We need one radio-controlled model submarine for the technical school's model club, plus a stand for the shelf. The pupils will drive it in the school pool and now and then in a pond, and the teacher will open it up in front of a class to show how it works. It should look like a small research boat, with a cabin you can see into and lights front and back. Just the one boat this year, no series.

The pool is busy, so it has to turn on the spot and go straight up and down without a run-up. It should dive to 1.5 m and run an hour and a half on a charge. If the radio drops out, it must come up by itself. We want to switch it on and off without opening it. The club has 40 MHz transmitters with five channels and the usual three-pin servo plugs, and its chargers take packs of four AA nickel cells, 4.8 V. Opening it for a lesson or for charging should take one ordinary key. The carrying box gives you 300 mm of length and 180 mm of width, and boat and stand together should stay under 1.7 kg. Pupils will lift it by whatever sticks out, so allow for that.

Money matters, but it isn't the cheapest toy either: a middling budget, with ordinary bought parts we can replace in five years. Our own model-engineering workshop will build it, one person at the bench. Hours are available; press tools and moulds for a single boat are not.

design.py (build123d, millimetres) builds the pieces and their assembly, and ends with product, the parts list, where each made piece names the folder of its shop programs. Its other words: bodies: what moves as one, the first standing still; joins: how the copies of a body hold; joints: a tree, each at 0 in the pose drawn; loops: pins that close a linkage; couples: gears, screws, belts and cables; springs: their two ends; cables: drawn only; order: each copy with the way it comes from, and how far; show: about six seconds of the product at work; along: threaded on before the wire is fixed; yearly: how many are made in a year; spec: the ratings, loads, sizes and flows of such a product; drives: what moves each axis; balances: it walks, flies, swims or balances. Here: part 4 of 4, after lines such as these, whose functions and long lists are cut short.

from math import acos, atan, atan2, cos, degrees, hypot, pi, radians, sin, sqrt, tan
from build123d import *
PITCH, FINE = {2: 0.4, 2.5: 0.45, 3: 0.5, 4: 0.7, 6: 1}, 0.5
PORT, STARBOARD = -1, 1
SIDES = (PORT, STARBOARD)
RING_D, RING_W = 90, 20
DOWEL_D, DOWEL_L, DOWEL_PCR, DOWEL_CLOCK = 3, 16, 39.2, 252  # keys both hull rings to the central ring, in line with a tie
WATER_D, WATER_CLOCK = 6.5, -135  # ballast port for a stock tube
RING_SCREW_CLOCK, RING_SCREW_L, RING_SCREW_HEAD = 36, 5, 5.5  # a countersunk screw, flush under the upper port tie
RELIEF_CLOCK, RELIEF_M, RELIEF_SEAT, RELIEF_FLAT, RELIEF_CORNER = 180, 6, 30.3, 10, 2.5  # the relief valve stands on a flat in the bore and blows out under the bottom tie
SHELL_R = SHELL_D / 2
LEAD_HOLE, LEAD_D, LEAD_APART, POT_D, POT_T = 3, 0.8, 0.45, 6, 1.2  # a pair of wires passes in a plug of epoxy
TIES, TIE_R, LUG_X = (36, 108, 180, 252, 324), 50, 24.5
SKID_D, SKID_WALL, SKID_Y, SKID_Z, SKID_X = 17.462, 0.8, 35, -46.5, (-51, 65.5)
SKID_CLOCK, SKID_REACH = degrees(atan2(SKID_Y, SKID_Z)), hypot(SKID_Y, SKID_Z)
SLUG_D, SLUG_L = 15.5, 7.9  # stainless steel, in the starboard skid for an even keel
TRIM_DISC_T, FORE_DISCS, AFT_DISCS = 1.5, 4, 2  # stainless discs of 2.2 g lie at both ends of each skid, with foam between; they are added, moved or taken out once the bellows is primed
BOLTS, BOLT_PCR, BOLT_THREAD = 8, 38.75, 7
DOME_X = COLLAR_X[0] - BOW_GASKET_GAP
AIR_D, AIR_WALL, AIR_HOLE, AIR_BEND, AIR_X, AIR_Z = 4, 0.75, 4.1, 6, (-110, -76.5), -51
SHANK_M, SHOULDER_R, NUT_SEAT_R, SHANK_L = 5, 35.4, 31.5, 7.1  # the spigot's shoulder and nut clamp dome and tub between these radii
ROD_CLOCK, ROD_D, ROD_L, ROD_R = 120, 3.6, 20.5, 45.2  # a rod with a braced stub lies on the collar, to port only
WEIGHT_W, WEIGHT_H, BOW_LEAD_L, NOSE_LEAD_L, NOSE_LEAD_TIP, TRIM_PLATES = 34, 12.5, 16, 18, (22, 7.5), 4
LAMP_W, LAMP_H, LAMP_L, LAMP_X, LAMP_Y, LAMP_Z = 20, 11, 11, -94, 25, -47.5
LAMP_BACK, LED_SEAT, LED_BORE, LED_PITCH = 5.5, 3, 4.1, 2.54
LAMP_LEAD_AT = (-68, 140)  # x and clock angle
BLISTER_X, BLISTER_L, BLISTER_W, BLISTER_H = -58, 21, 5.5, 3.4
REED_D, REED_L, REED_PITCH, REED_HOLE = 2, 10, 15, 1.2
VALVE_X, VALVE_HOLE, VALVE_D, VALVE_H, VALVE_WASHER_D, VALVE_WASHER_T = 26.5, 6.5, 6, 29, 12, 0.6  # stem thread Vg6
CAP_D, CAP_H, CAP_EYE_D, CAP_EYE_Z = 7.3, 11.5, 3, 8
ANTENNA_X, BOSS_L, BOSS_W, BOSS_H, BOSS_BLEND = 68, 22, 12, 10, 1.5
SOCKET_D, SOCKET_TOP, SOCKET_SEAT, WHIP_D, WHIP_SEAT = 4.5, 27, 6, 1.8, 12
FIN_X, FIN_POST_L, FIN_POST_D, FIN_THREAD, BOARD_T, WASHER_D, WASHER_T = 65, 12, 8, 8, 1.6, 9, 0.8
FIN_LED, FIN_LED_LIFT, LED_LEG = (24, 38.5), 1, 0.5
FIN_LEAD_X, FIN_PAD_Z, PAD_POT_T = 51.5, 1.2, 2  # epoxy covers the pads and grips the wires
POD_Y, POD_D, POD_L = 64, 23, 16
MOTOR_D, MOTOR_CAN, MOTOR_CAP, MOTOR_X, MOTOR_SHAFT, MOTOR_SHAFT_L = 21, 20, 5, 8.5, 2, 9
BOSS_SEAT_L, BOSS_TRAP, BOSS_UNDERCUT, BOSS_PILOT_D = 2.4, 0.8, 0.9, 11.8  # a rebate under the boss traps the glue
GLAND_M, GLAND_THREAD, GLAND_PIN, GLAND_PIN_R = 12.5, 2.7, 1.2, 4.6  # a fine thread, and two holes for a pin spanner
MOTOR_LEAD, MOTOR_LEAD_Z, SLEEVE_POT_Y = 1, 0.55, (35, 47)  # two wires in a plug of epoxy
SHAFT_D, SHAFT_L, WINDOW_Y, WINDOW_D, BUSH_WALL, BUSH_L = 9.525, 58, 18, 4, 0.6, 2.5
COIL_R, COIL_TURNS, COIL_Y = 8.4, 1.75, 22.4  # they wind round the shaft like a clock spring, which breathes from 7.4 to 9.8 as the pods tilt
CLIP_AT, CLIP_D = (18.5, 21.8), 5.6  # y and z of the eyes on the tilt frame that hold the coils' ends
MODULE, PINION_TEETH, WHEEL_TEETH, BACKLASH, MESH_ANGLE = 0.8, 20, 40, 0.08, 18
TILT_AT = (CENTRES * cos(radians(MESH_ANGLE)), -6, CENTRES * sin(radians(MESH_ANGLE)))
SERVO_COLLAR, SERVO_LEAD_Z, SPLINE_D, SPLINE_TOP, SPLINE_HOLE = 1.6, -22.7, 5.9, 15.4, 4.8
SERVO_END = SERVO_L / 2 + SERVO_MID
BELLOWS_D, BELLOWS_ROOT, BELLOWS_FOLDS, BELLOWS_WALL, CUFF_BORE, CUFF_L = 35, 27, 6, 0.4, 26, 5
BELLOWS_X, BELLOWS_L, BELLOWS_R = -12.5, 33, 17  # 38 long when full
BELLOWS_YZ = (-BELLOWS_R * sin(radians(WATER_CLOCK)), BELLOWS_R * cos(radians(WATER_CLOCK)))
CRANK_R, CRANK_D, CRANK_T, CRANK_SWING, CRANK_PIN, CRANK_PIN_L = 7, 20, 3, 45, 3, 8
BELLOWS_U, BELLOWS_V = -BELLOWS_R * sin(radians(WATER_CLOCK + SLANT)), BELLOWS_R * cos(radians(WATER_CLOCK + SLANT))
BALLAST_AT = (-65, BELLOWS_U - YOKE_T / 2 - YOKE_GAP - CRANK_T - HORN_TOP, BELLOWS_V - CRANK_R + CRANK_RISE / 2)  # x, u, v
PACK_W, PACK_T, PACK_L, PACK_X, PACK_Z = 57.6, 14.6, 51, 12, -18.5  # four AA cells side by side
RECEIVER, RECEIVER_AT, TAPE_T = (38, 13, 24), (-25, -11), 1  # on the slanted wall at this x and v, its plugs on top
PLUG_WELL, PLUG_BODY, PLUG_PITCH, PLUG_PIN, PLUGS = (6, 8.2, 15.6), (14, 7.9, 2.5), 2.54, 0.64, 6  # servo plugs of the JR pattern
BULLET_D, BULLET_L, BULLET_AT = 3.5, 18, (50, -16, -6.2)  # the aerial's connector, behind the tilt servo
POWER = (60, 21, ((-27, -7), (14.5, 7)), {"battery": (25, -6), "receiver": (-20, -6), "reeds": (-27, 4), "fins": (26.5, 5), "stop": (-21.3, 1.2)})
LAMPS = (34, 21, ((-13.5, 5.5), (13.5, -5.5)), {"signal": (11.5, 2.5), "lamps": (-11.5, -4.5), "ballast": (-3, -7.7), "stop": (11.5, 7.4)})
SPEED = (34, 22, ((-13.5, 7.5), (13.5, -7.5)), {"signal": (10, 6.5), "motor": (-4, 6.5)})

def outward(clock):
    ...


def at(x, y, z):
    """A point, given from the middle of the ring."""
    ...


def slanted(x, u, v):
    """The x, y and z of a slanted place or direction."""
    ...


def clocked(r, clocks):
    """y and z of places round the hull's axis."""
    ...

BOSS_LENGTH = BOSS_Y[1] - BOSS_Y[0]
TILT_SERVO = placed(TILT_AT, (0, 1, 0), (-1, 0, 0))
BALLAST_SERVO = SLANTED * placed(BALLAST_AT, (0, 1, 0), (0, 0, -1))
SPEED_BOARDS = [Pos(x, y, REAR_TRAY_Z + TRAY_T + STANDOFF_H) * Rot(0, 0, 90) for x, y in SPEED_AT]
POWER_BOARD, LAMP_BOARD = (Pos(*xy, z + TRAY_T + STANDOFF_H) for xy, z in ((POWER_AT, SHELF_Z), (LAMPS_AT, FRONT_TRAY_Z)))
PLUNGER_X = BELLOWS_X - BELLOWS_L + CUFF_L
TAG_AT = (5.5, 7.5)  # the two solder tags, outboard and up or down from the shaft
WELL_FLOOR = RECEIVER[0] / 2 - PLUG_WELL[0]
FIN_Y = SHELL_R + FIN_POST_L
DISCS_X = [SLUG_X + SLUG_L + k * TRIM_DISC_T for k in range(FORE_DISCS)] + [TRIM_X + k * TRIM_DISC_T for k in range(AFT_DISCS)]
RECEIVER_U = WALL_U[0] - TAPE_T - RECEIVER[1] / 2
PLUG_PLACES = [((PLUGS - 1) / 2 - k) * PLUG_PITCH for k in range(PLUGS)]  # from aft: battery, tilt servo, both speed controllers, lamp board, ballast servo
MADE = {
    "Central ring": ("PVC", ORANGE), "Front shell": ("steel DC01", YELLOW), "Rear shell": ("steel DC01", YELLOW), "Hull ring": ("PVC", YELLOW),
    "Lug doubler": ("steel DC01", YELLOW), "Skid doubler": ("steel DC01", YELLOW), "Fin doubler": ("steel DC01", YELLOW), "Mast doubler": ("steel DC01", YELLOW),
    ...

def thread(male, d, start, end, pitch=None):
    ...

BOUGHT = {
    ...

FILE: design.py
    **{name: {"bought": f"closed-cell foam cord {SLUG_D} mm", "material": "foam", "finish": "grey", "grams": grams} for name, grams in (("Skid packing", 0.5), ("Skid spacer", 0.05))},
}
PIECES = {**{name: {"folder": name.lower().replace(" ", "_"), "material": material, "finish": finish} for name, (material, finish) in MADE.items()}, **BOUGHT}
PIECES["Lamp housing"]["inside"] = "silver paint"  # the reflector
PIECES["Pod boss"]["threads"] = [thread(True, GLAND_M, BOSS_SEAT_L + BOSS_UNDERCUT, BOSS_LENGTH - BOSS_UNDERCUT, FINE)]
PIECES["Seal gland"]["threads"] = [thread(False, GLAND_M, 0, GLAND_THREAD, FINE)]
PIECES["Dome spigot"]["threads"] = [thread(True, SHANK_M, 3 * FINE, SHANK_L, FINE)]


def copies(name, *numbers):
    return [f"{name}-{k}" for k in numbers]


def put(names, way=None, travel=None, **more):
    return {"put": [names] if isinstance(names, str) else names, **({"from": list(way), "travel": travel} if way else {}), **more}


AFT, AHEAD, UP, DOWN = (1, 0, 0), (-1, 0, 0), (0, 0, 1), (0, 0, -1)
PLUS_U, MINUS_U, PLUS_V, MINUS_V = (slanted(0, u, v) for u, v in ((1, 0), (-1, 0), (0, 1), (0, -1)))
PAIRS = ((1, PORT), (2, STARBOARD))
SHELLS = ((1, "Front shell-1"), (2, "Rear shell-1"))
PROPELLERS = ((1, "port propeller", "Port propeller-1"), (2, "starboard propeller", "Starboard propeller-1"))
FINS = ((1, PORT, "Port fin-1"), (2, STARBOARD, "Starboard fin-1"))
FURNITURE = ["Seat-1", "Console-1", "Control stick-1", "Side lever-1", "Cockpit knob-1", "Cockpit knob-2"]

# The shells' gas cartridges are emptied outdoors, filled with water and sawn by hand before any torch comes near.
# Lugs with their stays and doublers, and the ring keys, are silver-soldered with the torch first, since the lugs bear the ties' pull for good; all other solder is soft.
# Only then do the lugs get their flats and cross holes, with the shell in an indexing jig that takes its key.
# Shells, pods and whip are soldered before any glue or paint. Glue is epoxy.
# Epoxy also fills the blisters and the antenna boss, which are drawn hollow
# All set screws, the studs, and the anchor, ring, fin and horn screws go in with thread lock, which is not listed as a join
JOINS = [
    *[[f"{piece}-{5 * (k - 1) + n}", shell_name, "solder"] for k, shell_name in SHELLS for n in range(1, 6) for piece in ("Lug", "Lug stay", "Lug doubler")],
    *[[f"Lug stay-{n}", f"Lug-{n}", "solder"] for n in range(1, 11)],
    *[[f"Keel boss-{k}", other, how] for k, shell_name in SHELLS for other, how in ((shell_name, "solder"), (f"Stand post-{k}", "rests"))],
    *[[name, shell_name, "glue"] for k, shell_name in SHELLS for name in (f"Hull ring-{k}", f"Seam fillet-{k}", *copies("Shell potting", 2 * k - 1, 2 * k))],
    *[[f"Ring key-{k}", shell_name, "solder"] for k, shell_name in SHELLS],
    *[[f"Skid strut-{n}", other, "solder"] for n in range(1, 5) for other in ("Rear shell-1", f"Skid tube-{(n + 1) // 2}")],
    *[join for k, _, fin_name in FINS for join in (
        *[[f"{piece}-{k}", "Rear shell-1", "solder"] for piece in ("Fin post", "Fin doubler", "Skid doubler")],
        [f"Name plate-{k}", fin_name, "glue"], [f"Fin LED-{k}", fin_name, "solder"],
        *[[f"{piece}-{k}", fin_name, "glue"] for piece in ("Fin potting", "Pad potting", "Fin link", "Fin fillet")], [f"Lamp potting-{k}", f"Lamp housing-{k}", "glue"],
        [f"Skid nose-{k}", f"Skid tube-{k}", "glue"], [f"Plug rubber-{k}", f"Skid tube-{k}", "press"],
        [f"Reed blister-{k}", "Front shell-1", "glue"], [f"Reed switch-{k}", "Front shell-1", "glue"], [f"Lamp lens-{k}", f"Lamp housing-{k}", "glue"], [f"Headlight LED-{k}", f"Lamp housing-{k}", "glue"],
        *[[f"{piece}-{k}", "Cross shaft-1", "glue"] for piece in ("Shaft bush", "Coil spool")], [f"Frame dowel-{k}", "Central ring-1", "press"],
        [f"Pod boss-{k}", "Central ring-1", "glue"], [f"Sleeve potting-{k}", f"Pod sleeve-{k}", "glue"],
        [f"Pod sleeve-{k}", f"Motor collar-{k}", "solder"], [f"Collar nipple-{k}", f"Motor collar-{k}", "solder"])],
    *[[name, f"Propeller adaptor-{k}", "press"] for k, _, name in PROPELLERS],
    *[[name, "Cockpit tub-1", "glue"] for name in FURNITURE], ["Stud insert-1", "Cockpit tub-1", "press"],
    *[[name, "Dome-1", "glue"] for name in ("Cockpit tub-1", "Nose disc-1", "Spigot bedding-1")], ["Spigot bedding-1", "Dome spigot-1", "glue"],
    ["Instrument panel-1", "Console-1", "glue"], ["Extinguisher-1", "Bow collar-1", "glue"], ["Bow collar-1", "Front shell-1", "glue"],
    ["Air tube-1", "Bow collar-1", "glue"], ["Tube potting-1", "Air tube-1", "glue"], ["Tube potting-1", "Front shell-1", "glue"],
    ["Air hose-1", "Air tube-1", "press"], ["Air hose-1", "Dome spigot-1", "press"],
    ["Mast doubler-1", "Rear shell-1", "solder"], ["Antenna boss-1", "Rear shell-1", "glue"], ["Antenna socket-1", "Antenna boss-1", "glue"],
    ["Whip-1", "Antenna socket-1", "solder"], ["Whip tip-1", "Whip-1", "glue"],
    ["Water elbow-1", "Central ring-1", "glue"], ["Bellows cap-1", "Water elbow-1", "glue"], ["Crank pin-1", "Ballast crank-1", "press"],
    ["Bellows neck-1", "Bellows cap-1", "snap"], ["Neck clip-1", "Bellows neck-1", "clamp"], ["Bellows head-1", "Plunger-1", "snap"], ["Neck clip-2", "Bellows head-1", "clamp"],
    ["Foam tape-1", "Ballast frame-1", "glue"], ["Receiver-1", "Foam tape-1", "glue"], *[[f"Servo plug-{n}", "Receiver-1", "press"] for n in range(1, PLUGS + 1)],
    ["Aerial connector-1", "Tilt frame-1", "glue"], ["Ring dowel-1", "Central ring-1", "press"], ["Rod block-1", "Front shell-1", "glue"], ["Side rod-1", "Bow collar-1", "glue"],
]


def soldered_shell(k, name):
    """The fittings that both shells get before any glue or paint."""
    fittings = [put(f"{piece}-{5 * (k - 1) + n}", outward(clock), 12) for n, clock in enumerate(TIES, 1) for piece in ("Lug", "Lug stay")]
    doublers = [put(f"Lug doubler-{5 * (k - 1) + n}", path=[list(outward(clock) * -15), [40 if k == 1 else -40, 0, 0]]) for n, clock in enumerate(TIES, 1)]
    return [put(name), put(f"Ring key-{k}", outward(DOWEL_CLOCK) * -1, 5), *doublers, *fittings, put(f"Keel boss-{k}", DOWN, 15)]


DISC_STEPS = [put(copies("Trim disc", n, n + len(DISCS_X)), AFT, round(SKID_X[1] - x + 5)) for n, x in enumerate(DISCS_X, 1)]
# Wires are threaded before their epoxy is poured. A pod's plug passes the seals and the bearing ahead of its sleeve; its wires are laid into the slits of shaft and spool,
# and the slit bush goes round them. Each shell is plugged in as it is slid on, the front one first. The order lists pieces only
ORDER = [
    *[{"group": f"lamp {k}", "steps": [put(f"Lamp housing-{k}"), put(f"Headlight LED-{k}", AFT, 12), put(f"Lamp potting-{k}", in_place="poured"), put(f"Lamp lens-{k}", AHEAD, 8)]} for k, _ in PAIRS],
    {"group": "cockpit", "steps": [put("Cockpit tub-1"), put("Stud insert-1", AFT, 50), put(FURNITURE, UP, 10), put("Instrument panel-1", AFT, 5)]},
    {"group": "dome", "steps": [
        put("Dome-1"), put("@cockpit", AFT, 65), put("Nose disc-1", AHEAD, 5), put("Bow flange-1", AHEAD, 65),
        put("Dome spigot-1", DOWN, 12), put("Spigot bedding-1", in_place="poured"), put("Spigot nut-1", path=[[0, 0, 5], [20, 0, 0]]),
        *[put(name, AFT, 50) for name in ("Lead stud-1", "Nose lead-1", "Bow lead-1", *copies("Trim plate", *range(1, TRIM_PLATES + 1)), "Lead washer-1", "Lead nut-1")]]},
    {"group": "air line", "steps": [put("Air tube-1"), put("Air hose-1", UP, 12)]},
    {"group": "front half", "steps": [
        *soldered_shell(1, "Front shell-1"), put("Hull ring-1", AFT, 18), put("Seam fillet-1", in_place="poured"), put("Bow collar-1", AHEAD, 25),
        *[step for k, side in PAIRS for step in (put(f"Reed switch-{k}", (0, side, 0), 8), put(f"Reed blister-{k}", (0, side, 0), 8))],
        *[step for n, clock in enumerate(TIES, 1) for step in (put(f"Sleeve nut-{n}", outward(clock), 10), put(f"Anchor screw-{n}", AHEAD, 11), put(f"Tie stop-{n}", AFT, 15))],
        *[put(name, outward(ROD_CLOCK), 10) for name in ("Rod block-1", "Side rod-1")],
        put("Extinguisher-1", AHEAD, 8), put("Bow gasket-1", AHEAD, 8), put("@dome", AHEAD, 15), put(copies("Flange screw", *range(1, BOLTS + 1)), AHEAD, 14),
        put("Lamp bracket-1", DOWN, 12), put(copies("Bracket screw", 1, 2), DOWN, 8),
        *[step for k, side in PAIRS for step in (put(f"@lamp {k}", AHEAD, 15), put(f"Lamp screw-{k}", (0, side, 0), 9))],
        put("@air line", DOWN, 15), put([*copies("Shell potting", 1, 2), "Tube potting-1"], in_place="poured"), put("Main gasket-1", AFT, 12)]},
    *[{"group": f"fin {k}", "steps": [
        put(name), put(f"Fin LED-{k}", UP, 8), put(f"Fin link-{k}", UP, 10), put(f"Fin potting-{k}", in_place="poured"), put(f"Name plate-{k}", (0, side, 0), 5)]} for k, side, name in FINS],
    {"group": "valve", "steps": [put("Air valve-1"), put("Valve seal-1", UP, 45)]},
    {"group": "antenna", "steps": [put("Antenna socket-1"), put("Whip-1", UP, 18), put("Whip tip-1", UP, 10)]},
    {"group": "rear half", "steps": [
        *soldered_shell(2, "Rear shell-1"), put("Mast doubler-1", path=[[0, 0, -15], [-45, 0, 0]]),
        *[put(f"{piece}-{k}", path=[list(outward(-side * clock) * -15), [-65, 0, 0]]) for piece, clock in (("Fin doubler", 90), ("Skid doubler", SKID_CLOCK)) for k, side in PAIRS],
        *[step for k, side in PAIRS for step in (put(f"Fin post-{k}", (0, side, 0), 8), put(copies("Skid strut", 2 * k - 1, 2 * k), outward(-side * SKID_CLOCK), 8),
                                                 put(f"Skid tube-{k}", outward(-side * SKID_CLOCK), 10))],
        put("Hull ring-2", AHEAD, 18), put([*copies("Shell potting", 3, 4), "Seam fillet-2"], in_place="poured"), put(copies("Skid nose", 1, 2), AHEAD, 12),
        put("@valve", path=[[0, 0, -47], [-45, 0, 0]]), put("Valve washer-1", UP, 42), put("Valve nut-1", UP, 42), put("Valve cap-1", UP, 12),
        put("Antenna boss-1", UP, 8), put("@antenna", UP, 12), put("Main gasket-2", AHEAD, 70)]},
    *[{"group": f"pod {k}", "steps": [
        put(f"Motor collar-{k}"), put(f"Pod sleeve-{k}", (0, -side, 0), 10), put(f"Collar nipple-{k}", (0, side, 0), 5), put(f"Sleeve potting-{k}", in_place="poured"),
        put([f"Motor can-{k}", f"Motor end cap-{k}", f"Motor shaft-{k}"], AHEAD, 30),
        put(f"Collar screw-{k}", (0, side, 0), 5), put(f"Propeller adaptor-{k}", AFT, 12), put(f"Adaptor screw-{k}", DOWN, 5), put(PROPELLERS[k - 1][2], AFT, 10)]} for k, side in PAIRS],
    {"group": "shaft", "steps": [put("Cross shaft-1"), put("Pinion-1", (0, 1, 0), 32), put("Set screw-3", AFT, 8), *[put(f"Coil spool-{k}", (0, side, 0), 18) for k, side in PAIRS]]},
    {"group": "wheel", "steps": [put("Servo wheel-1"), put("Servo horn-1", (0, -1, 0), 6), put(copies("Wheel screw", 1, 2), (0, -1, 0), 8)]},
    {"group": "tilt drive", "steps": [
        put("Tilt frame-1"), put("Aerial connector-1", AFT, 20), put(["Servo case-1", "Servo output-1"], (0, 1, 0), 45),
        *[put(copies(piece, 1, 2, 3, 4), (0, 1, 0), 12) for piece in ("Servo eyelet", "Servo screw")],
        *[put(name, (0, 1, 0), 10) for name in ("@wheel", "Horn screw-1")]]},
    {"group": "crank", "steps": [put("Ballast crank-1"), put("Crank pin-1", PLUS_U, 10), put("Servo horn-2", MINUS_U, 6), put(copies("Crank screw", 1, 2), MINUS_U, 8)]},
    {"group": "ballast servo", "steps": [put(["Ballast servo case-1", "Ballast servo output-1"]), *[put(name, PLUS_U, 10) for name in ("@crank", "Horn screw-2")]]},
    {"group": "bellows", "steps": [put(["Bellows neck-1", "Bellows-1", "Bellows head-1"]), put("Neck clip-1", AFT, 8), put("Neck clip-2", AHEAD, 8), put("Plunger-1", AHEAD, 10)]},
    *[{"group": f"plug {k}", "steps": [put(f"Skid tail-{k}"), put(f"Plug stud-{k}", AHEAD, 10), put(f"Plug rubber-{k}", AHEAD, 15), put(f"Plug nut-{k}", AHEAD, 8)]} for k, _ in PAIRS],
    {"group": "stand", "steps": [put("Stand-1"), put(copies("Stand post", 1, 2), UP, 10), put(copies("Stand screw", 1, 2), DOWN, 16)]},
    put("Central ring-1"), put(["Ring dowel-1", *copies("Frame dowel", 1, 2)], AFT, 20), put("Ring screw-1", outward(RING_SCREW_CLOCK), 8),
    put("Water elbow-1", path=[list(outward(WATER_CLOCK) * -16), [-25, 0, 0]]),
    *[put(name, outward(RELIEF_CLOCK) * -1, 10) for name in ("Relief washer-1", "Relief valve-1")],
    *[put(name, (0, side, 0), 8) for k, side in PAIRS for name in (f"Pod boss-{k}", f"Lip seal-{k + 2}", f"Seal spacer-{k}", f"Lip seal-{k}", f"Seal gland-{k}")],
    put("@shaft", AFT, 25),
    *[put(f"@pod {k}", (0, side, 0), 32) for k, side in PAIRS],
    put(copies("Set screw", 1, 2), AHEAD, 10), put(copies("Shaft bush", 1, 2), UP, 4),
    put("Frame shim-1", AFT, 10), put("@tilt drive", AFT, 25), put(copies("Frame screw", 1, 2, 3, 4, 5), AFT, 12),
    put("Battery rack-1", AFT, 65), put(copies("Frame screw", 6, 7), AFT, 12),
    put("Bellows cap-1", AHEAD, 10), put("@bellows", AHEAD, 10), put("Ballast frame-1", AHEAD, 85), put(copies("Frame screw", 8, 9, 10), AHEAD, 12),
    put("@ballast servo", MINUS_U, 40), *[put(copies(piece, 5, 6, 7, 8), MINUS_U, 12) for piece in ("Servo eyelet", "Servo screw")],
    put("Foam tape-1", MINUS_U, 25), put("Receiver-1", MINUS_U, 25), *[put(f"Servo plug-{n}", PLUS_V, 15) for n in range(1, PLUGS + 1)],
    put(["Power board-1", "Lamp board-1", *copies("Speed controller", 1, 2)], UP, 25), put(copies("Board screw", *range(1, 9)), UP, 10),
    put("Battery-1", AFT, 60), put("Battery keeper-1", AFT, 8), put("Keeper screw-1", AFT, 12),
    put("@front half", AHEAD, 85), put("@rear half", AFT, 140), put(copies("Tie screw", *range(1, 6)), AFT, 42),
    put(["Skid spacer-1", "Skid slug-1"], AFT, 115), *DISC_STEPS[:FORE_DISCS], put(copies("Skid packing", 1, 2), AFT, 110), *DISC_STEPS[FORE_DISCS:],
    *[put(f"@plug {k}", AFT, 20) for k, _ in PAIRS],
    *[put(name, (0, side, 0), 10) for k, side in PAIRS for name in (f"@fin {k}", f"Fin washer-{k}", f"Fin screw-{k}")],
    put([*copies("Pad potting", 1, 2), *copies("Fin fillet", 1, 2)], in_place="poured"), put("@stand", DOWN, 10),
]

# ---------------------------------------------------------------- wiring
CABLE_BEND = 3.6  # in diameters
RED, BLACK = "#b81c28 plastic", "black plastic"
POLES, RIBBON = ((-1, RED), (1, BLACK)), ((-1, BLACK), (0, RED), (1, "white plastic"))  # the cores of a pair and of a servo ribbon
VH_PITCH, VH_H, ZH_PITCH, ZH_H = 3.96, 10.9, 1.5, 4.3  # JST VH (10 A) and ZH (1 A) sockets


def run(d, *corners, body="hull"):
    """Straight runs with round corners, given from the middle of the ring."""
    corners = [at(*corner) for corner in corners]
    ways = [(b - a).normalized() for a, b in zip(corners, corners[1:])]
    points = [[body, corners[0], ways[0]]]
    for corner, before, after in zip(corners[1:], ways, ways[1:]):
        reach = CABLE_BEND * d * tan(radians(before.get_angle(after)) / 2)
        points += [[body, corner - before * reach, before], [body, corner + after * reach, after]]
    return points + [[body, corners[-1], ways[-1]]]


def wire(d, finish, *corners):
    return {"d": d, "finish": finish, "through": run(d, *corners)}


def socket(place, board, name, high, over, pin=(0, 0)):
    """The last two corners of a lead that comes down from the height over into a socket."""
    top = (place * Pos(*board[3][name], BOARD_T + high) * Pos(*pin)).position
    return (top.X, top.Y, over), tuple(top)


def beside(step, *corners):
    """The corners of a core that lies so far beside a way, round all its bends."""
    corners, step = [Vector(corner) for corner in corners], Vector(step)
    ways = [(b - a).normalized() for a, b in zip(corners, corners[1:])]
    points = [corners[0] + step]
    for corner, before, after in zip(corners[1:], ways, ways[1:] + ways[-1:]):
        mitre = step - before * (step.dot(before + after) / before.dot(before + after))
        points.append(corner + mitre)
        step = mitre - after * mitre.dot(after)
    return [tuple(point) for point in points]


def plugged(number, step, over, x, *corners):
    """A core that rises from one of the receiver's plugs by over, runs along the hull to x, and on by the corners."""
    start, end = RECEIVER_AT[0] + PLUG_PLACES[number - 1], RECEIVER_AT[1] + WELL_FLOOR + PLUG_BODY[0]
    return beside(Vector(PLUS_U) * step, slanted(start, RECEIVER_U, end), slanted(start, RECEIVER_U, end + over), slanted(x, RECEIVER_U, end + over), *corners)


def through_shell(x, clock, *radii):
    return [(x, *clocked(r, [clock])[0]) for r in radii]


def motor_wire(side, pole, finish, *corners):
    """From a tag over the end cap into the sleeve, out of the shaft's window, round the shaft and through the frame's eye."""
    front, z, window = MOTOR_X - MOTOR_CAN - MOTOR_CAP, pole * MOTOR_LEAD_Z, side * (WINDOW_Y + pole * MOTOR_LEAD_Z)
    inboard, outboard, bend = side * (POD_Y - POD_D / 2 - 0.8), side * (POD_Y + TAG_AT[0]), CABLE_BEND * MOTOR_LEAD
    pod = run(MOTOR_LEAD, (front - 1.2, outboard, pole * TAG_AT[1]), (front - 5, outboard, pole * TAG_AT[1]), (front - 4, inboard, z), (0, inboard, z), (0, window, z),
              (0, window, bend + MOTOR_LEAD_Z + 0.1), body="pods")
    quarters, lead = round(4 * COIL_TURNS), (COIL_Y - WINDOW_Y) / (COIL_TURNS + 0.25)
    y = lambda turns: window + side * lead * (turns + 0.25)
    coil = [["pods" if k <= quarters / 2 else "hull", at(COIL_R * sin(a), y(k / 4), COIL_R * cos(a)), Vector(cos(a), side * lead / (2 * pi * COIL_R), -sin(a)).normalized()]
            for k, a in ((k, k * pi / 2) for k in (0.45, *range(1, quarters)))]
    eye = (side * (CLIP_AT[0] + pole * MOTOR_LEAD_Z), CLIP_AT[1])
    hull = run(MOTOR_LEAD, (-COIL_R, y(COIL_TURNS), 0), (-COIL_R, y(COIL_TURNS), 6), (-COIL_R, *eye), (11.5, *eye), *corners)
    return {"d": MOTOR_LEAD, "finish": finish, "through": [*pod, *coil, *hull]}


TILT_LEAD, BALLAST_LEAD = ([tuple((place * Pos(SERVO_END + out, 0, SERVO_LEAD_Z)).position) for out in (3.8, 0)] for place in (TILT_SERVO, BALLAST_SERVO))


def ballast_core(k):
    return plugged(6, k, 4, -42, slanted(-42, -24, BALLAST_AT[2] - SERVO_END - 3.8), *BALLAST_LEAD)

# Rail: one, 4.8 V from the battery pack, 1 A under way and 3.7 A with all four drives stalled and the pack sagging, through the power board's 4 A fuse and latching relay.
#   The battery leads feed the power board; its switched leads feed the receiver, which passes the rail on in each three-core ribbon.
# Port and starboard motors, 0.8 A stalled: a speed controller each (4 A transistor bridge), by two wires through the pod's sleeve.
# Tilt servo, 0.8 A stalled, and ballast servo, 1.6 A: their own drivers and potentiometers, by a ribbon each.
# Failsafe: the ballast servo's signal passes through the lamp board. After 2 s without clean pulses, or with the rail under 4.5 V, that board empties the bellows,
#   so that the boat floats up; the speed controllers stop without pulses. Under 4.25 V for 10 s it resets the relay, by two wires to the power board, while the coil is still sure.
# Headlights, 2 x 18 mA: the lamp board on the fifth channel, by two wires each.
# Fin LEDs, 2 x 13 mA: the power board's flasher, by two wires each; their resistors lie on that board, so that a short outside draws only 22 mA.
# Stop: the port reed switch resets the relay and so cuts every drive; the starboard one sets it. Two wires each, to the power board.
# Where a wire passes a shell or sleeve it is stripped, tinned solid and potted, so that no air creeps along its strands.
# The wires of both shells lie in folds, so that a shell slides off and its plugs can be drawn: fins and aerial at the stern, headlights and reed switches at their boards.
# The pack stays in its rack to be charged: with the rear shell off, its plug is moved from the power board's rear end to the charger.
CABLES = [
    # battery to the power board, and on to the receiver, whose JR plug has plus in the middle and minus beside it, like the ribbons
    *[wire(1.4, finish, *[(x, y + k * 0.9, PACK_Z) for x, y in ((PACK_X + PACK_L, 16), (81, 16))], (81, 18 + k * 0.9, 18),
           *socket(POWER_BOARD, POWER, "battery", VH_H, 18, (0, k * VH_PITCH / 2))) for k, finish in POLES],
    *[wire(1.3, finish, *plugged(1, step, 4.8, -3.5, (7, 21, 13), (16, 21, 17.5))[:-1], (16, 20.5, over), *socket(POWER_BOARD, POWER, "receiver", VH_H, over, (0, k * VH_PITCH / 2)))
      for (k, finish), step, over in zip(POLES, (0, -1.4), (16.5, 19))],
    # ribbons from the receiver: tilt servo, both speed controllers, lamp board, ballast servo
    *[core for k, finish in RIBBON for core in (
        wire(1, finish, *plugged(2, k, 6.2, 0, *TILT_LEAD)),
        wire(1, finish, *plugged(3, k, 7.4, 10), (13.5, -1.5 + k * 1.2, 33.5), *socket(SPEED_BOARDS[0], SPEED, "signal", ZH_H, 33.5, (k * ZH_PITCH, 0))),
        wire(1, finish, *plugged(4, k, 8.6, 8.5), (15, 6.5 + k * 1.1, 30), (28, 6.5 + k * 1.1, 35), *socket(SPEED_BOARDS[1], SPEED, "signal", ZH_H, 35, (k * ZH_PITCH, 0))),
        wire(1, finish, *plugged(5, k, 12, -19.5, (-19.5, 14, 28))[:-1], *socket(LAMP_BOARD, LAMPS, "signal", ZH_H, 24.5, (-k * ZH_PITCH, 0))))],
    *[wire(1, finish, *ballast_core(k)) for k, finish in RIBBON[:2]],
    # failsafe: the ballast signal into the lamp board and out again, and the pair that resets the relay
    wire(1, RIBBON[2][1], *plugged(6, 1, 10, -42)[:2], *socket(LAMP_BOARD, LAMPS, "ballast", ZH_H, 27, (ZH_PITCH / 2, 0))),
    wire(1, RIBBON[2][1], *socket(LAMP_BOARD, LAMPS, "ballast", ZH_H, 27, (-ZH_PITCH / 2, 0))[::-1], slanted(-40, RECEIVER_U + 3, 25), *ballast_core(1)[3:]),
    *[wire(0.5, finish, *socket(LAMP_BOARD, LAMPS, "stop", ZH_H, 23 - k * 0.3, (k * ZH_PITCH / 2, 0))[::-1], (-12.6 - k * 0.3, 27.2, 23 - k * 0.3), (-12.6 - k * 0.3, 23.4 + k * 0.3, 12),
           (12, 23.4 + k * 0.3, 12), *socket(POWER_BOARD, POWER, "stop", ZH_H, 9 + k * 0.4, (k * ZH_PITCH / 2, 0))) for k, finish in POLES],
    # motors
    *[motor_wire(PORT, k, finish, (11.5, -15.5 - k * 0.75, 33), *socket(SPEED_BOARDS[0], SPEED, "motor", ZH_H, 33, (-k * ZH_PITCH / 2, 0))) for k, finish in POLES],
    *[motor_wire(STARBOARD, k, finish, (31 + k * 0.6, 18.5 + k * 0.6, 29), (31 + k * 0.6, -15.5 + k * 0.75, 33),
                 *socket(SPEED_BOARDS[1], SPEED, "motor", ZH_H, 33, (k * ZH_PITCH / 2, 0))) for k, finish in POLES],
    # reed switches
    *[wire(0.5, finish, (BLISTER_X + k * (REED_L / 2 + 0.5), side * (SHELL_R + REED_D / 2), 0), *through_shell(BLISTER_X + k * REED_PITCH / 2, -side * 90, SHELL_R + REED_D / 2, 39.4 + k * 0.3),
           *[(x, side * (39.4 + k * 0.3), z) for x, z in ((-26, 0), (-26, 5), (-47.5 + side * k * 0.3, 5))],
           *[(-47.5 + side * k * 0.3, *yz) for yz in clocked(37.4, (55, 20, -12) if side == PORT else (-62,))],
           *[(x, y + (side + k / 2) * 0.6, z) for x, y, z in ((-47.5 + side * k * 0.3, 24, 28.3), (-11.5, 24, 28.3), (-11.5, 25.5, 12), (8, 25.5, 12))],
           *socket(POWER_BOARD, POWER, "reeds", ZH_H, 7, (0, (side + k / 2) * ZH_PITCH))) for side in SIDES for k, finish in POLES],
    # headlights, in black sleeving
    *[wire(LEAD_D, BLACK, (LAMP_X + 2, side * (LAMP_Y - k * LED_PITCH / 2), LAMP_Z), (-88, side * (LAMP_Y - k * LED_PITCH / 2), LAMP_Z), (-80, side * (LAMP_Y - k * LEAD_APART), LAMP_Z),
           *through_shell(LAMP_LEAD_AT[0] + k * LEAD_APART, -side * LAMP_LEAD_AT[1], 49, 37),
           *[(x, side * 35.5, z) for x, z in ((-60 + k * LEAD_APART, -11 - k * LEAD_APART), (-24 + k * LEAD_APART, -11 - k * LEAD_APART), (-24 + k * LEAD_APART, 11 + k * LEAD_APART),
                                              (-43 + k * LEAD_APART, 11 + k * LEAD_APART))],
           (-43 + k * LEAD_APART, side * 26, 25.5 - 2 * side), *socket(LAMP_BOARD, LAMPS, "lamps", ZH_H, 25.5 - 2 * side, ((side + k / 2) * ZH_PITCH, 0))) for side in SIDES for k in SIDES],
    # fins
    *[wire(LEAD_D, finish, *[(FIN_LEAD_X, side * y, -k * z) for y, z in ((FIN_Y, FIN_PAD_Z), (FIN_Y - 3, FIN_PAD_Z))],
           *beside((0, 0, -k * LEAD_APART), (FIN_LEAD_X, side * 47, 0), (FIN_LEAD_X, side * 37.5, 0), *fold), *socket(POWER_BOARD, POWER, "fins", ZH_H, fold[-1][2], (0, (side + k / 2) * ZH_PITCH)))
      for side, fold in ((PORT, ((85, -28, 4), (85, 28, 4))), (STARBOARD, ((62, 32, 17), (85, 23, 20), (85, -10, 20), (85, -10, 12), (85, 28, 12)))) for k, finish in POLES],
    # aerial, parted by its connector
    wire(1, "white plastic", (RECEIVER_AT[0] + RECEIVER[2] / 2, -24.8, -7.2), (-10, -25.6, -7.2), (20, -25.6, -7.2), (40, *BULLET_AT[1:]), BULLET_AT),
    wire(1, "white plastic", (BULLET_AT[0] + BULLET_L, *BULLET_AT[1:]), (77, *BULLET_AT[1:]), (77, -24, 22), (77, -12, 26), (77, -4, 0), (ANTENNA_X, 0, 0),
         (ANTENNA_X, 0, SHELL_R + BOSS_H - SOCKET_SEAT + 2)),
]

# Before the hull is opened its air is let off at the valve, and all five tie screws are slackened four turns before any comes out
HULL_BAR = 0.2  # pumped in at the valve until the relief valve blows, so that a leak lets air out and no water in
PUMP_BAR = 0.3  # the most that a brisk stroke of the pump builds up against the open relief valve
HANDLING = 20  # newtons: the boat, of 13.5, is lifted by or set down on whatever stands out

product = {
    "name": "Radio-controlled model submarine",
    "yearly": 1,
    "pieces": PIECES,
    "bodies": {
        "hull": ["Central ring-1"],
        "pods": ["Cross shaft-1", "Pinion-1", *copies("Set screw", 1, 2, 3),
                 *[name for piece in ("Shaft bush", "Coil spool", "Pod sleeve", "Motor collar", "Motor can", "Motor end cap", "Collar nipple", "Collar screw", "Sleeve potting")
                   for name in copies(piece, 1, 2)]],
        **{body: [f"Motor shaft-{k}", f"Propeller adaptor-{k}", f"Adaptor screw-{k}", name] for k, body, name in PROPELLERS},
        "servo wheel": ["Servo output-1", "Servo horn-1", "Servo wheel-1", "Horn screw-1", *copies("Wheel screw", 1, 2)],
        "crank": ["Ballast servo output-1", "Servo horn-2", "Ballast crank-1", "Crank pin-1", "Horn screw-2", *copies("Crank screw", 1, 2)],
        "plunger": ["Plunger-1", "Bellows head-1", "Neck clip-2"],
    },
    "joins": JOINS,
    "joints": [
        {"name": "pod tilt", "type": "hinge", "on": "hull", "moves": "pods", "at": at(0, 0, 0), "axis": [0, 1, 0], "range": [-90, 90]},
        {"name": "tilt servo", "type": "hinge", "on": "hull", "moves": "servo wheel", "at": at(*TILT_AT), "axis": [0, 1, 0]},
        *[{"name": body, "type": "hinge", "on": "pods", "moves": body, "at": at(MOTOR_X, side * POD_Y, 0), "axis": AFT} for (_, body, _), side in zip(PROPELLERS, SIDES)],
        {"name": "ballast", "type": "hinge", "on": "hull", "moves": "crank", "at": at(*slanted(*BALLAST_AT)), "axis": PLUS_U, "range": [-CRANK_SWING, CRANK_SWING]},
        {"name": "bellows stroke", "type": "slide", "on": "hull", "moves": "plunger", "at": at(PLUNGER_X, *BELLOWS_YZ), "axis": AHEAD, "range": [-5, 5]},
    ],
    "couples": [{"follows": "tilt servo", "drive": "pod tilt", "ratio": -PINION_TEETH / WHEEL_TEETH, "between": ["Servo wheel-1", "Pinion-1"]}],
    "loops": [{"between": ["plunger", "crank"], "type": "slot", "at": at(*slanted(BALLAST_AT[0], BELLOWS_U, BALLAST_AT[2] + CRANK_R)), "axis": PLUS_U, "along": PLUS_V}],
    "springs": [{"copy": "Bellows-1", "from": ["hull", at(BELLOWS_X - CUFF_L, *BELLOWS_YZ)], "to": ["plunger", at(PLUNGER_X, *BELLOWS_YZ)]}],
    # At 4.8 V the tilt servo stalls at 0.32 N m and turns 260 degrees a second, the ballast servo 0.8 N m and 280; each bears a third of that for good.
    # A motor stalls at 0.003 N m and turns its propeller at 5000 rpm.
    "drives": [
        {"joint": "pod tilt", "by": ["Servo case-1", "Servo output-1"], "rated": 0.05, "peak": 0.14, "speed": 520},
        *[{"joint": body, "by": [f"Motor can-{k}", f"Motor shaft-{k}"], "rated": 0.0014, "peak": 0.003, "speed": 30000} for k, body, _ in PROPELLERS],
        {"joint": "ballast", "by": ["Ballast servo case-1", "Ballast servo output-1"], "rated": 0.26, "peak": 0.8, "speed": 280},
    ],
    "balances": True,  # it swims
    "cables": CABLES,
    "order": ORDER,
    "show": [
        {"move": {"port propeller": 1080, "starboard propeller": -1080}, "seconds": 1.2, "steady": True},
        {"move": {"pod tilt": -90, "ballast": CRANK_SWING, "port propeller": 2160, "starboard propeller": -2160}, "seconds": 1.4},
        {"move": {"pod tilt": 90, "ballast": -CRANK_SWING, "port propeller": 3600, "starboard propeller": -3600}, "seconds": 2},
        {"move": {"pod tilt": 0, "ballast": 0, "port propeller": 4680, "starboard propeller": -2520}, "seconds": 1.4, "light": True},
    ],
    "spec": {
        "grams": 1470,  # an estimate: the water displaced, plus the stand
        "size": [257, 155, None], "volts": 4.8, "run_hours": 1.5,
        "work": [{"drive": "ballast", "by": "motor", "out": "bellows stroke", "travel": 9.8, "newtons": 20, "rated": 260}],  # 7 cm3 against the hull's air and the folds, within the servo's rating
        "loads": [{"in": name, "bar": PUMP_BAR} for name in ("Front shell-1", "Rear shell-1", "Dome-1")]
                 + [{"on": name, "newtons": HANDLING, "way": way, "at": where} for name, way, where in (
                     ("Skid nose-1", UP, at(SKID_X[0], -SKID_Y, SKID_Z)), ("Lamp housing-1", UP, at(LAMP_X - LAMP_L / 2, -LAMP_Y, LAMP_Z)),
                     ("Port fin-1", (0, 1, 0), at(FIN_X + FIN_LED[0], -FIN_Y, FIN_LED[1] - 5)), ("Motor collar-1", UP, at(0, -POD_Y, -POD_D / 2)),
                     ("Valve cap-1", AFT, at(VALVE_X, 0, SHELL_R + VALVE_H + CAP_EYE_Z)), ("Air tube-1", UP, at(AIR_X[0] + AIR_BEND, 0, AIR_Z - AIR_D / 2)))],
        "flows": [{"of": "water", "bar": HULL_BAR, "in": at(0, *clocked(RING_D / 2 - 2, [WATER_CLOCK])[0]), "out": at(BELLOWS_X - CUFF_L - 6, *BELLOWS_YZ), "bore": 4},
                  {"of": "air", "bar": HULL_BAR, "in": at(VALVE_X, 0, SHELL_R + VALVE_H), "out": at(DOME_X - 10, 0, 25), "bore": 2}],
    },
}
